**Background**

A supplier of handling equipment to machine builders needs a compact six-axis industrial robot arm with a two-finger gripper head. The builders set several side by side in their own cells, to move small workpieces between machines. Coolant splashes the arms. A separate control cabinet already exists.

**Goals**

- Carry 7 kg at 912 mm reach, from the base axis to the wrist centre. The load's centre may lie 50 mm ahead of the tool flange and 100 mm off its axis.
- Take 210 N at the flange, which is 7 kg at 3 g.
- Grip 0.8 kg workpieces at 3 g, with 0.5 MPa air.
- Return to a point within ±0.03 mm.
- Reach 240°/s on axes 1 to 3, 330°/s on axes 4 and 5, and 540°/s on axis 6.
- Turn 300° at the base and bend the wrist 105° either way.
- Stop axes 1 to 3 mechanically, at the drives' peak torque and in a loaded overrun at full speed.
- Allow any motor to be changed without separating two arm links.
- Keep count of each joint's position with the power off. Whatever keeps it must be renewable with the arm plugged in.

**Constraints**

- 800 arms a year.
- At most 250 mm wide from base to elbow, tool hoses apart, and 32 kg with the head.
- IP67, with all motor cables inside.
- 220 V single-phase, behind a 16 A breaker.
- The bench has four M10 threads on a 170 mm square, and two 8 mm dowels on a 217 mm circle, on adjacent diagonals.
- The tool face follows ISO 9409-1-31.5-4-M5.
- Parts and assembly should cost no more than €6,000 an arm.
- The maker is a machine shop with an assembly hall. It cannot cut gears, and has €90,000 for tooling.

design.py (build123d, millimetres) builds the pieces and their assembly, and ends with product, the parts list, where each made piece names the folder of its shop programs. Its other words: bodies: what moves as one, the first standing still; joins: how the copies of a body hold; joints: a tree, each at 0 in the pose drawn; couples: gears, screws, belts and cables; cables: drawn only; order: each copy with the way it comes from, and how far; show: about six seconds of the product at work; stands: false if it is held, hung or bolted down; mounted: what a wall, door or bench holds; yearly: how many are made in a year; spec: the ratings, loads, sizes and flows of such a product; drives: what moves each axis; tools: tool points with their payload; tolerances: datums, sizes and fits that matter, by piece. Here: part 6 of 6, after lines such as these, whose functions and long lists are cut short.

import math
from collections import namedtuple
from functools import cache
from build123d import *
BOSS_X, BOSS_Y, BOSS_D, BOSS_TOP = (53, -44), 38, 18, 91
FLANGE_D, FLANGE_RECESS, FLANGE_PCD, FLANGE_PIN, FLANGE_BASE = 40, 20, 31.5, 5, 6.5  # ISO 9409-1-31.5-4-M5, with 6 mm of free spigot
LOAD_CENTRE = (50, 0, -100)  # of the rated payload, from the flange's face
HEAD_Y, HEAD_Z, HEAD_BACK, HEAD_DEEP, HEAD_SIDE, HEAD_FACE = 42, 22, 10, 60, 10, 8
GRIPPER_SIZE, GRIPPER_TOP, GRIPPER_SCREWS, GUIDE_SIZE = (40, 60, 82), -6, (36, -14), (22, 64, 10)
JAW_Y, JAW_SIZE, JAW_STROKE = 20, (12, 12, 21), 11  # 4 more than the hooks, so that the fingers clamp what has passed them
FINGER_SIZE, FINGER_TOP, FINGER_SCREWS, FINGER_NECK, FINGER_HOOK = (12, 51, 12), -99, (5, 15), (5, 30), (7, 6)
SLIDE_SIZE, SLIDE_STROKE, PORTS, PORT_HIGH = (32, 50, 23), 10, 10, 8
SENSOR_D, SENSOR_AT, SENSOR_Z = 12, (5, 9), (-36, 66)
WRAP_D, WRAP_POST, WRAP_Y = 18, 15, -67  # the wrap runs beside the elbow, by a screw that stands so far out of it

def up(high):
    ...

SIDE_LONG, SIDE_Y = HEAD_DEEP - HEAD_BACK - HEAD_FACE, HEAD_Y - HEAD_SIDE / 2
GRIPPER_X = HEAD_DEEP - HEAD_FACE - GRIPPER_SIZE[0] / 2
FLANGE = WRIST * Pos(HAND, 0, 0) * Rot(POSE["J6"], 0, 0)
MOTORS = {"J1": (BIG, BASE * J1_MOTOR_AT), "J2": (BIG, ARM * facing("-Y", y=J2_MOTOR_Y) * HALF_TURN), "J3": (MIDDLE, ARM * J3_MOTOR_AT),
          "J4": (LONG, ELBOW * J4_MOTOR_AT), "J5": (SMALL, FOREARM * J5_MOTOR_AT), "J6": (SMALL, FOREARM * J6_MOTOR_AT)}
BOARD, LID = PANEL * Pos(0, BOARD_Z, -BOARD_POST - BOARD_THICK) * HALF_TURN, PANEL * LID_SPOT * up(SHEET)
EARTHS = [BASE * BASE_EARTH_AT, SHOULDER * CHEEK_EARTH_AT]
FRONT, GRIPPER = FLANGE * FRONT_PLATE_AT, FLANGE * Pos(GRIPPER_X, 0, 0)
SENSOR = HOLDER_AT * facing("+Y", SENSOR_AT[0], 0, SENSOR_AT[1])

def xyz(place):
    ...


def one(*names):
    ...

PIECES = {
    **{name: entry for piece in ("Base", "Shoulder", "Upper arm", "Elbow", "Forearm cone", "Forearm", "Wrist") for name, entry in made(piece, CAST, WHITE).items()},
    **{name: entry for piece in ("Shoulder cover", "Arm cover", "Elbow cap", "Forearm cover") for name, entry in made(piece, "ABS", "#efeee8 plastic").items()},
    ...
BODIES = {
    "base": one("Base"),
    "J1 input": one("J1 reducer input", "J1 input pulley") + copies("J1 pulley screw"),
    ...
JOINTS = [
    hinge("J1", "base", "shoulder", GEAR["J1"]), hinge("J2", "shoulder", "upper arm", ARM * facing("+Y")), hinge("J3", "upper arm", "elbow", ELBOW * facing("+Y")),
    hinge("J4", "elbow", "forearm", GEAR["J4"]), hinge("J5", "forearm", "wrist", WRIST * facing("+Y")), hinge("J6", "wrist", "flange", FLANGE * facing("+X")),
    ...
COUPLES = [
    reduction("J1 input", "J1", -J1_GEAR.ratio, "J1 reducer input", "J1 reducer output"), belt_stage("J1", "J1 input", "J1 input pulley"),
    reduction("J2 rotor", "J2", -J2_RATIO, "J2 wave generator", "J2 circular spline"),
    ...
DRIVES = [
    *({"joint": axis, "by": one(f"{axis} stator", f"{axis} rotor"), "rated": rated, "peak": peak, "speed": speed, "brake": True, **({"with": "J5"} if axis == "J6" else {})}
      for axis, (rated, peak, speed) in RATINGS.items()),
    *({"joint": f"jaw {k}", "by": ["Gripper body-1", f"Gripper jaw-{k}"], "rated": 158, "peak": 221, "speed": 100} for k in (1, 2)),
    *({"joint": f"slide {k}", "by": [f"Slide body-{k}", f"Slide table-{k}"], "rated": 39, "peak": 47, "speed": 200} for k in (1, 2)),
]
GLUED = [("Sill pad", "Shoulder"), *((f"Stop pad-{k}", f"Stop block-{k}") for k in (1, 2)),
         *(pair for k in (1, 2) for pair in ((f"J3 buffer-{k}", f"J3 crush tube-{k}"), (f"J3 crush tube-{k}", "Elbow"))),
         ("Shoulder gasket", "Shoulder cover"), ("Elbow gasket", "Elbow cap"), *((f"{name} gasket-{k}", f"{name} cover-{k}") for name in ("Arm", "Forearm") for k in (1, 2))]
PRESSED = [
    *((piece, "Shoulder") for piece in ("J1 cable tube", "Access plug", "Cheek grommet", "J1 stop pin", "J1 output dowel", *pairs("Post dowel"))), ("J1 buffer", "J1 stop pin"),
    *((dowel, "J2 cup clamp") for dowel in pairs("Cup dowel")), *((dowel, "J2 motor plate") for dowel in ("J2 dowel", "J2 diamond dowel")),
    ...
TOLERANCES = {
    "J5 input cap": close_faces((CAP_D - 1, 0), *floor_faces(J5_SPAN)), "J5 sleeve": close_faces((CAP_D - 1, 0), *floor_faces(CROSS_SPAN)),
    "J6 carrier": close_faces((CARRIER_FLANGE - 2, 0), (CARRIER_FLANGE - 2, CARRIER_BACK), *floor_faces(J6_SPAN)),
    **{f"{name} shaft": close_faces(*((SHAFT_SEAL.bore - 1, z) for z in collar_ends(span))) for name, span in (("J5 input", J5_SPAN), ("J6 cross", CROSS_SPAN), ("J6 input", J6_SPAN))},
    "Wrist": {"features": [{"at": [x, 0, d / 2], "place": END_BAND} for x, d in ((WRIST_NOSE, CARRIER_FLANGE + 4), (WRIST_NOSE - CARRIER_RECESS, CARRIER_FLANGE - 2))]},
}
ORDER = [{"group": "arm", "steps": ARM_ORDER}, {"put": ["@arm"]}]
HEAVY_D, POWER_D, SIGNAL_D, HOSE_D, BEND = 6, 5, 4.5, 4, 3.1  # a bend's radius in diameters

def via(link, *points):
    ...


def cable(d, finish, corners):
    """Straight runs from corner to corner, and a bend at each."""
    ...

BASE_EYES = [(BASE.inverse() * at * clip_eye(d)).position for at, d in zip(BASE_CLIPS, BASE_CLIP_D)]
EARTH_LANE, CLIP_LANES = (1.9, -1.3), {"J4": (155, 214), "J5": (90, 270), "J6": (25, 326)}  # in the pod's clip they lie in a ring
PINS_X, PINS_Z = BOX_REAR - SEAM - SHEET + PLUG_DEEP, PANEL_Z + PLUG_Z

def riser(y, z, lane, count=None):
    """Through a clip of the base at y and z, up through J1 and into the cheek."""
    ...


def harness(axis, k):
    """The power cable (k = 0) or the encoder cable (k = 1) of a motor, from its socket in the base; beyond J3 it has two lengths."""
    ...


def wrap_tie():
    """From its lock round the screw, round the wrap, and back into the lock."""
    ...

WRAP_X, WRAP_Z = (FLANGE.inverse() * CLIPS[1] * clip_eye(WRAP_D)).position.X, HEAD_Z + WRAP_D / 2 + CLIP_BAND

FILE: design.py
PORT_X, PORT_Z = HEAD_BACK + SIDE_LONG / 2, SLIDE_SIZE[1] / 2 + PORT_HIGH - 3
CABLES = [
    *(length for axis in MOTORS for k in (0, 1) for length in harness(axis, k)),
    cable(3, "yellow plastic", via("base", (PINS_X, 12, PINS_Z - 4), (-140, 12, PINS_Z - 4), (-126, -52, PINS_Z - 14), (40, -62, PINS_Z - 14), (84, -22, 120))
          + [("base", (EARTHS[0] * Pos(11, 0, 2)).position)]),
    cable(3, "yellow plastic", via("base", (PINS_X, 12, PINS_Z + 4), (-140, 12, PINS_Z + 4), (-132, -25, PINS_Z + 4)) + riser(BASE_EYES[1].Y, BASE_EYES[1].Z, EARTH_LANE, 3)
          + via("shoulder", (-41, 86, 112)) + [("shoulder", (EARTHS[1] * Pos(11, 0, 2)).position)]),
    cable(3, "red plastic", [("base", (BOARD * Pos(28, 11, 6)).position)] + via("base", (-149, 28, 96), (-135, -16, PINS_Z + 22), (PINS_X, -16, PINS_Z + 18))),
    cable(WRAP_D, "#77787a fabric", via("base", (-170, 215, 9), (-300, 215, 9), (-300, 95, 9), (-140, 85, 9), (-135, 80, 175)) + via("shoulder", (-92, -31, 215))
          + via("upper arm", (-135, -66, 466)) + via("elbow", (-96, WRAP_Y, 36), (BOSS_X[1] + 6, WRAP_Y, BOSS_TOP - 4), (45, -74, 80), (228, -97, -22), (326, -108, -100))
          + via("flange", (WRAP_X, -85, WRAP_Z), (WRAP_X, -28, WRAP_Z))),
    *(cable(HOSE_D, "black plastic", via("flange", (WRAP_X + 2 * s, -28, WRAP_Z), (GRIPPER_X + s * PORTS / 2, 0, WRAP_Z), (GRIPPER_X + s * PORTS / 2, 0, GRIPPER_TOP + PORT_HIGH - 2))) for s in (1, -1)),
    *(cable(HOSE_D, "black plastic", via("flange", (WRAP_X + 2 * s, -28, WRAP_Z + 4), (PORT_X + s * PORTS / 2, 15, WRAP_Z + 4), (PORT_X + s * PORTS / 2, HEAD_Y + 5, PORT_Z))) for s in (1, -1)),
    *(cable(HOSE_D, "black plastic", via("flange", (WRAP_X, -100, WRAP_Z - 2), (PORT_X + s * PORTS / 2, -72, WRAP_Z), (PORT_X + s * PORTS / 2, -HEAD_Y - 9, PORT_Z))) for s in (1, -1)),
    cable(HOSE_D, "black rubber", [("flange", (SENSOR * up(SENSOR_Z[0])).position)]
          + via("flange", (HEAD_DEEP + 9, -14, -66), (HEAD_DEEP + 4, -36, -122), (GRIPPER_X - 9, -44, -118), (-6, -44, -50), (-6, -62, -10), (WRAP_X - 4, -84, WRAP_Z - 6))),
    wrap_tie(),
]

product = {
    "name": "Six-axis industrial robot arm, 7 kg, 912 mm, with gripper head",
    "yearly": 800,
    "pieces": PIECES,
    "bodies": BODIES,
    "joins": [[*one(*pair), kind] for kind, joined in (("press", PRESSED), ("glue", GLUED)) for pair in joined],
    "tolerances": TOLERANCES,
    "joints": JOINTS,
    "couples": COUPLES,
    "drives": DRIVES,
    "tools": [{"on": "Tool flange-1", "at": xyz(FLANGE * Pos(*LOAD_CENTRE)), "payload_kg": 7},  # the arm's rating; in use the head counts toward it
              {"on": "Gripper body-1", "at": xyz(GRIPPER * up(FINGER_TOP - FINGER_SIZE[1] + FINGER_HOOK[1])), "payload_kg": 0.8}],  # this head's: 2 x 158 N x 0.2 of friction hold it at 3 g, more than twice over
    "cables": CABLES,
    "order": ORDER,
    "show": [
        {"move": {"J1": -55, "J2": 22, "J3": -18, "J4": -66, "J5": 14, "J6": 37}, "seconds": 1.4},
        {"move": {"jaw 1": JAW_STROKE, "jaw 2": JAW_STROKE}, "seconds": 0.4},
        {"move": {"J1": 30, "J2": -25, "J3": -55, "J4": -130, "J5": 98, "J6": 217}, "seconds": 1.2},
        {"move": {"J1": 120, "J2": 15, "J3": -25, "J4": -66, "J5": 28, "J6": 37}, "seconds": 1.2},
        {"move": {"jaw 1": 0, "jaw 2": 0, "slide 1": SLIDE_STROKE, "slide 2": SLIDE_STROKE}, "seconds": 0.4},
        {"move": {"J1": 0, "J2": 0, "J3": 0, "J4": 0, "J5": 0, "J6": 0, "slide 1": 0, "slide 2": 0}, "seconds": 1.4},
    ],
    "stands": False,
    "mounted": ["Base-1"],
    "spec": {"grams": 35800 + 1400, "volts": 220, "watts": sum(motor.watts for motor, _ in MOTORS.values()), "ip": 67,
             "mates": [["Tool flange-1", f"PCD {FLANGE_PCD}"]],
             "loads": [{"on": "Tool flange-1", "newtons": 210, "way": [0, 0, -1], "at": xyz(FLANGE)}]},  # 7 kg at 3 g
}
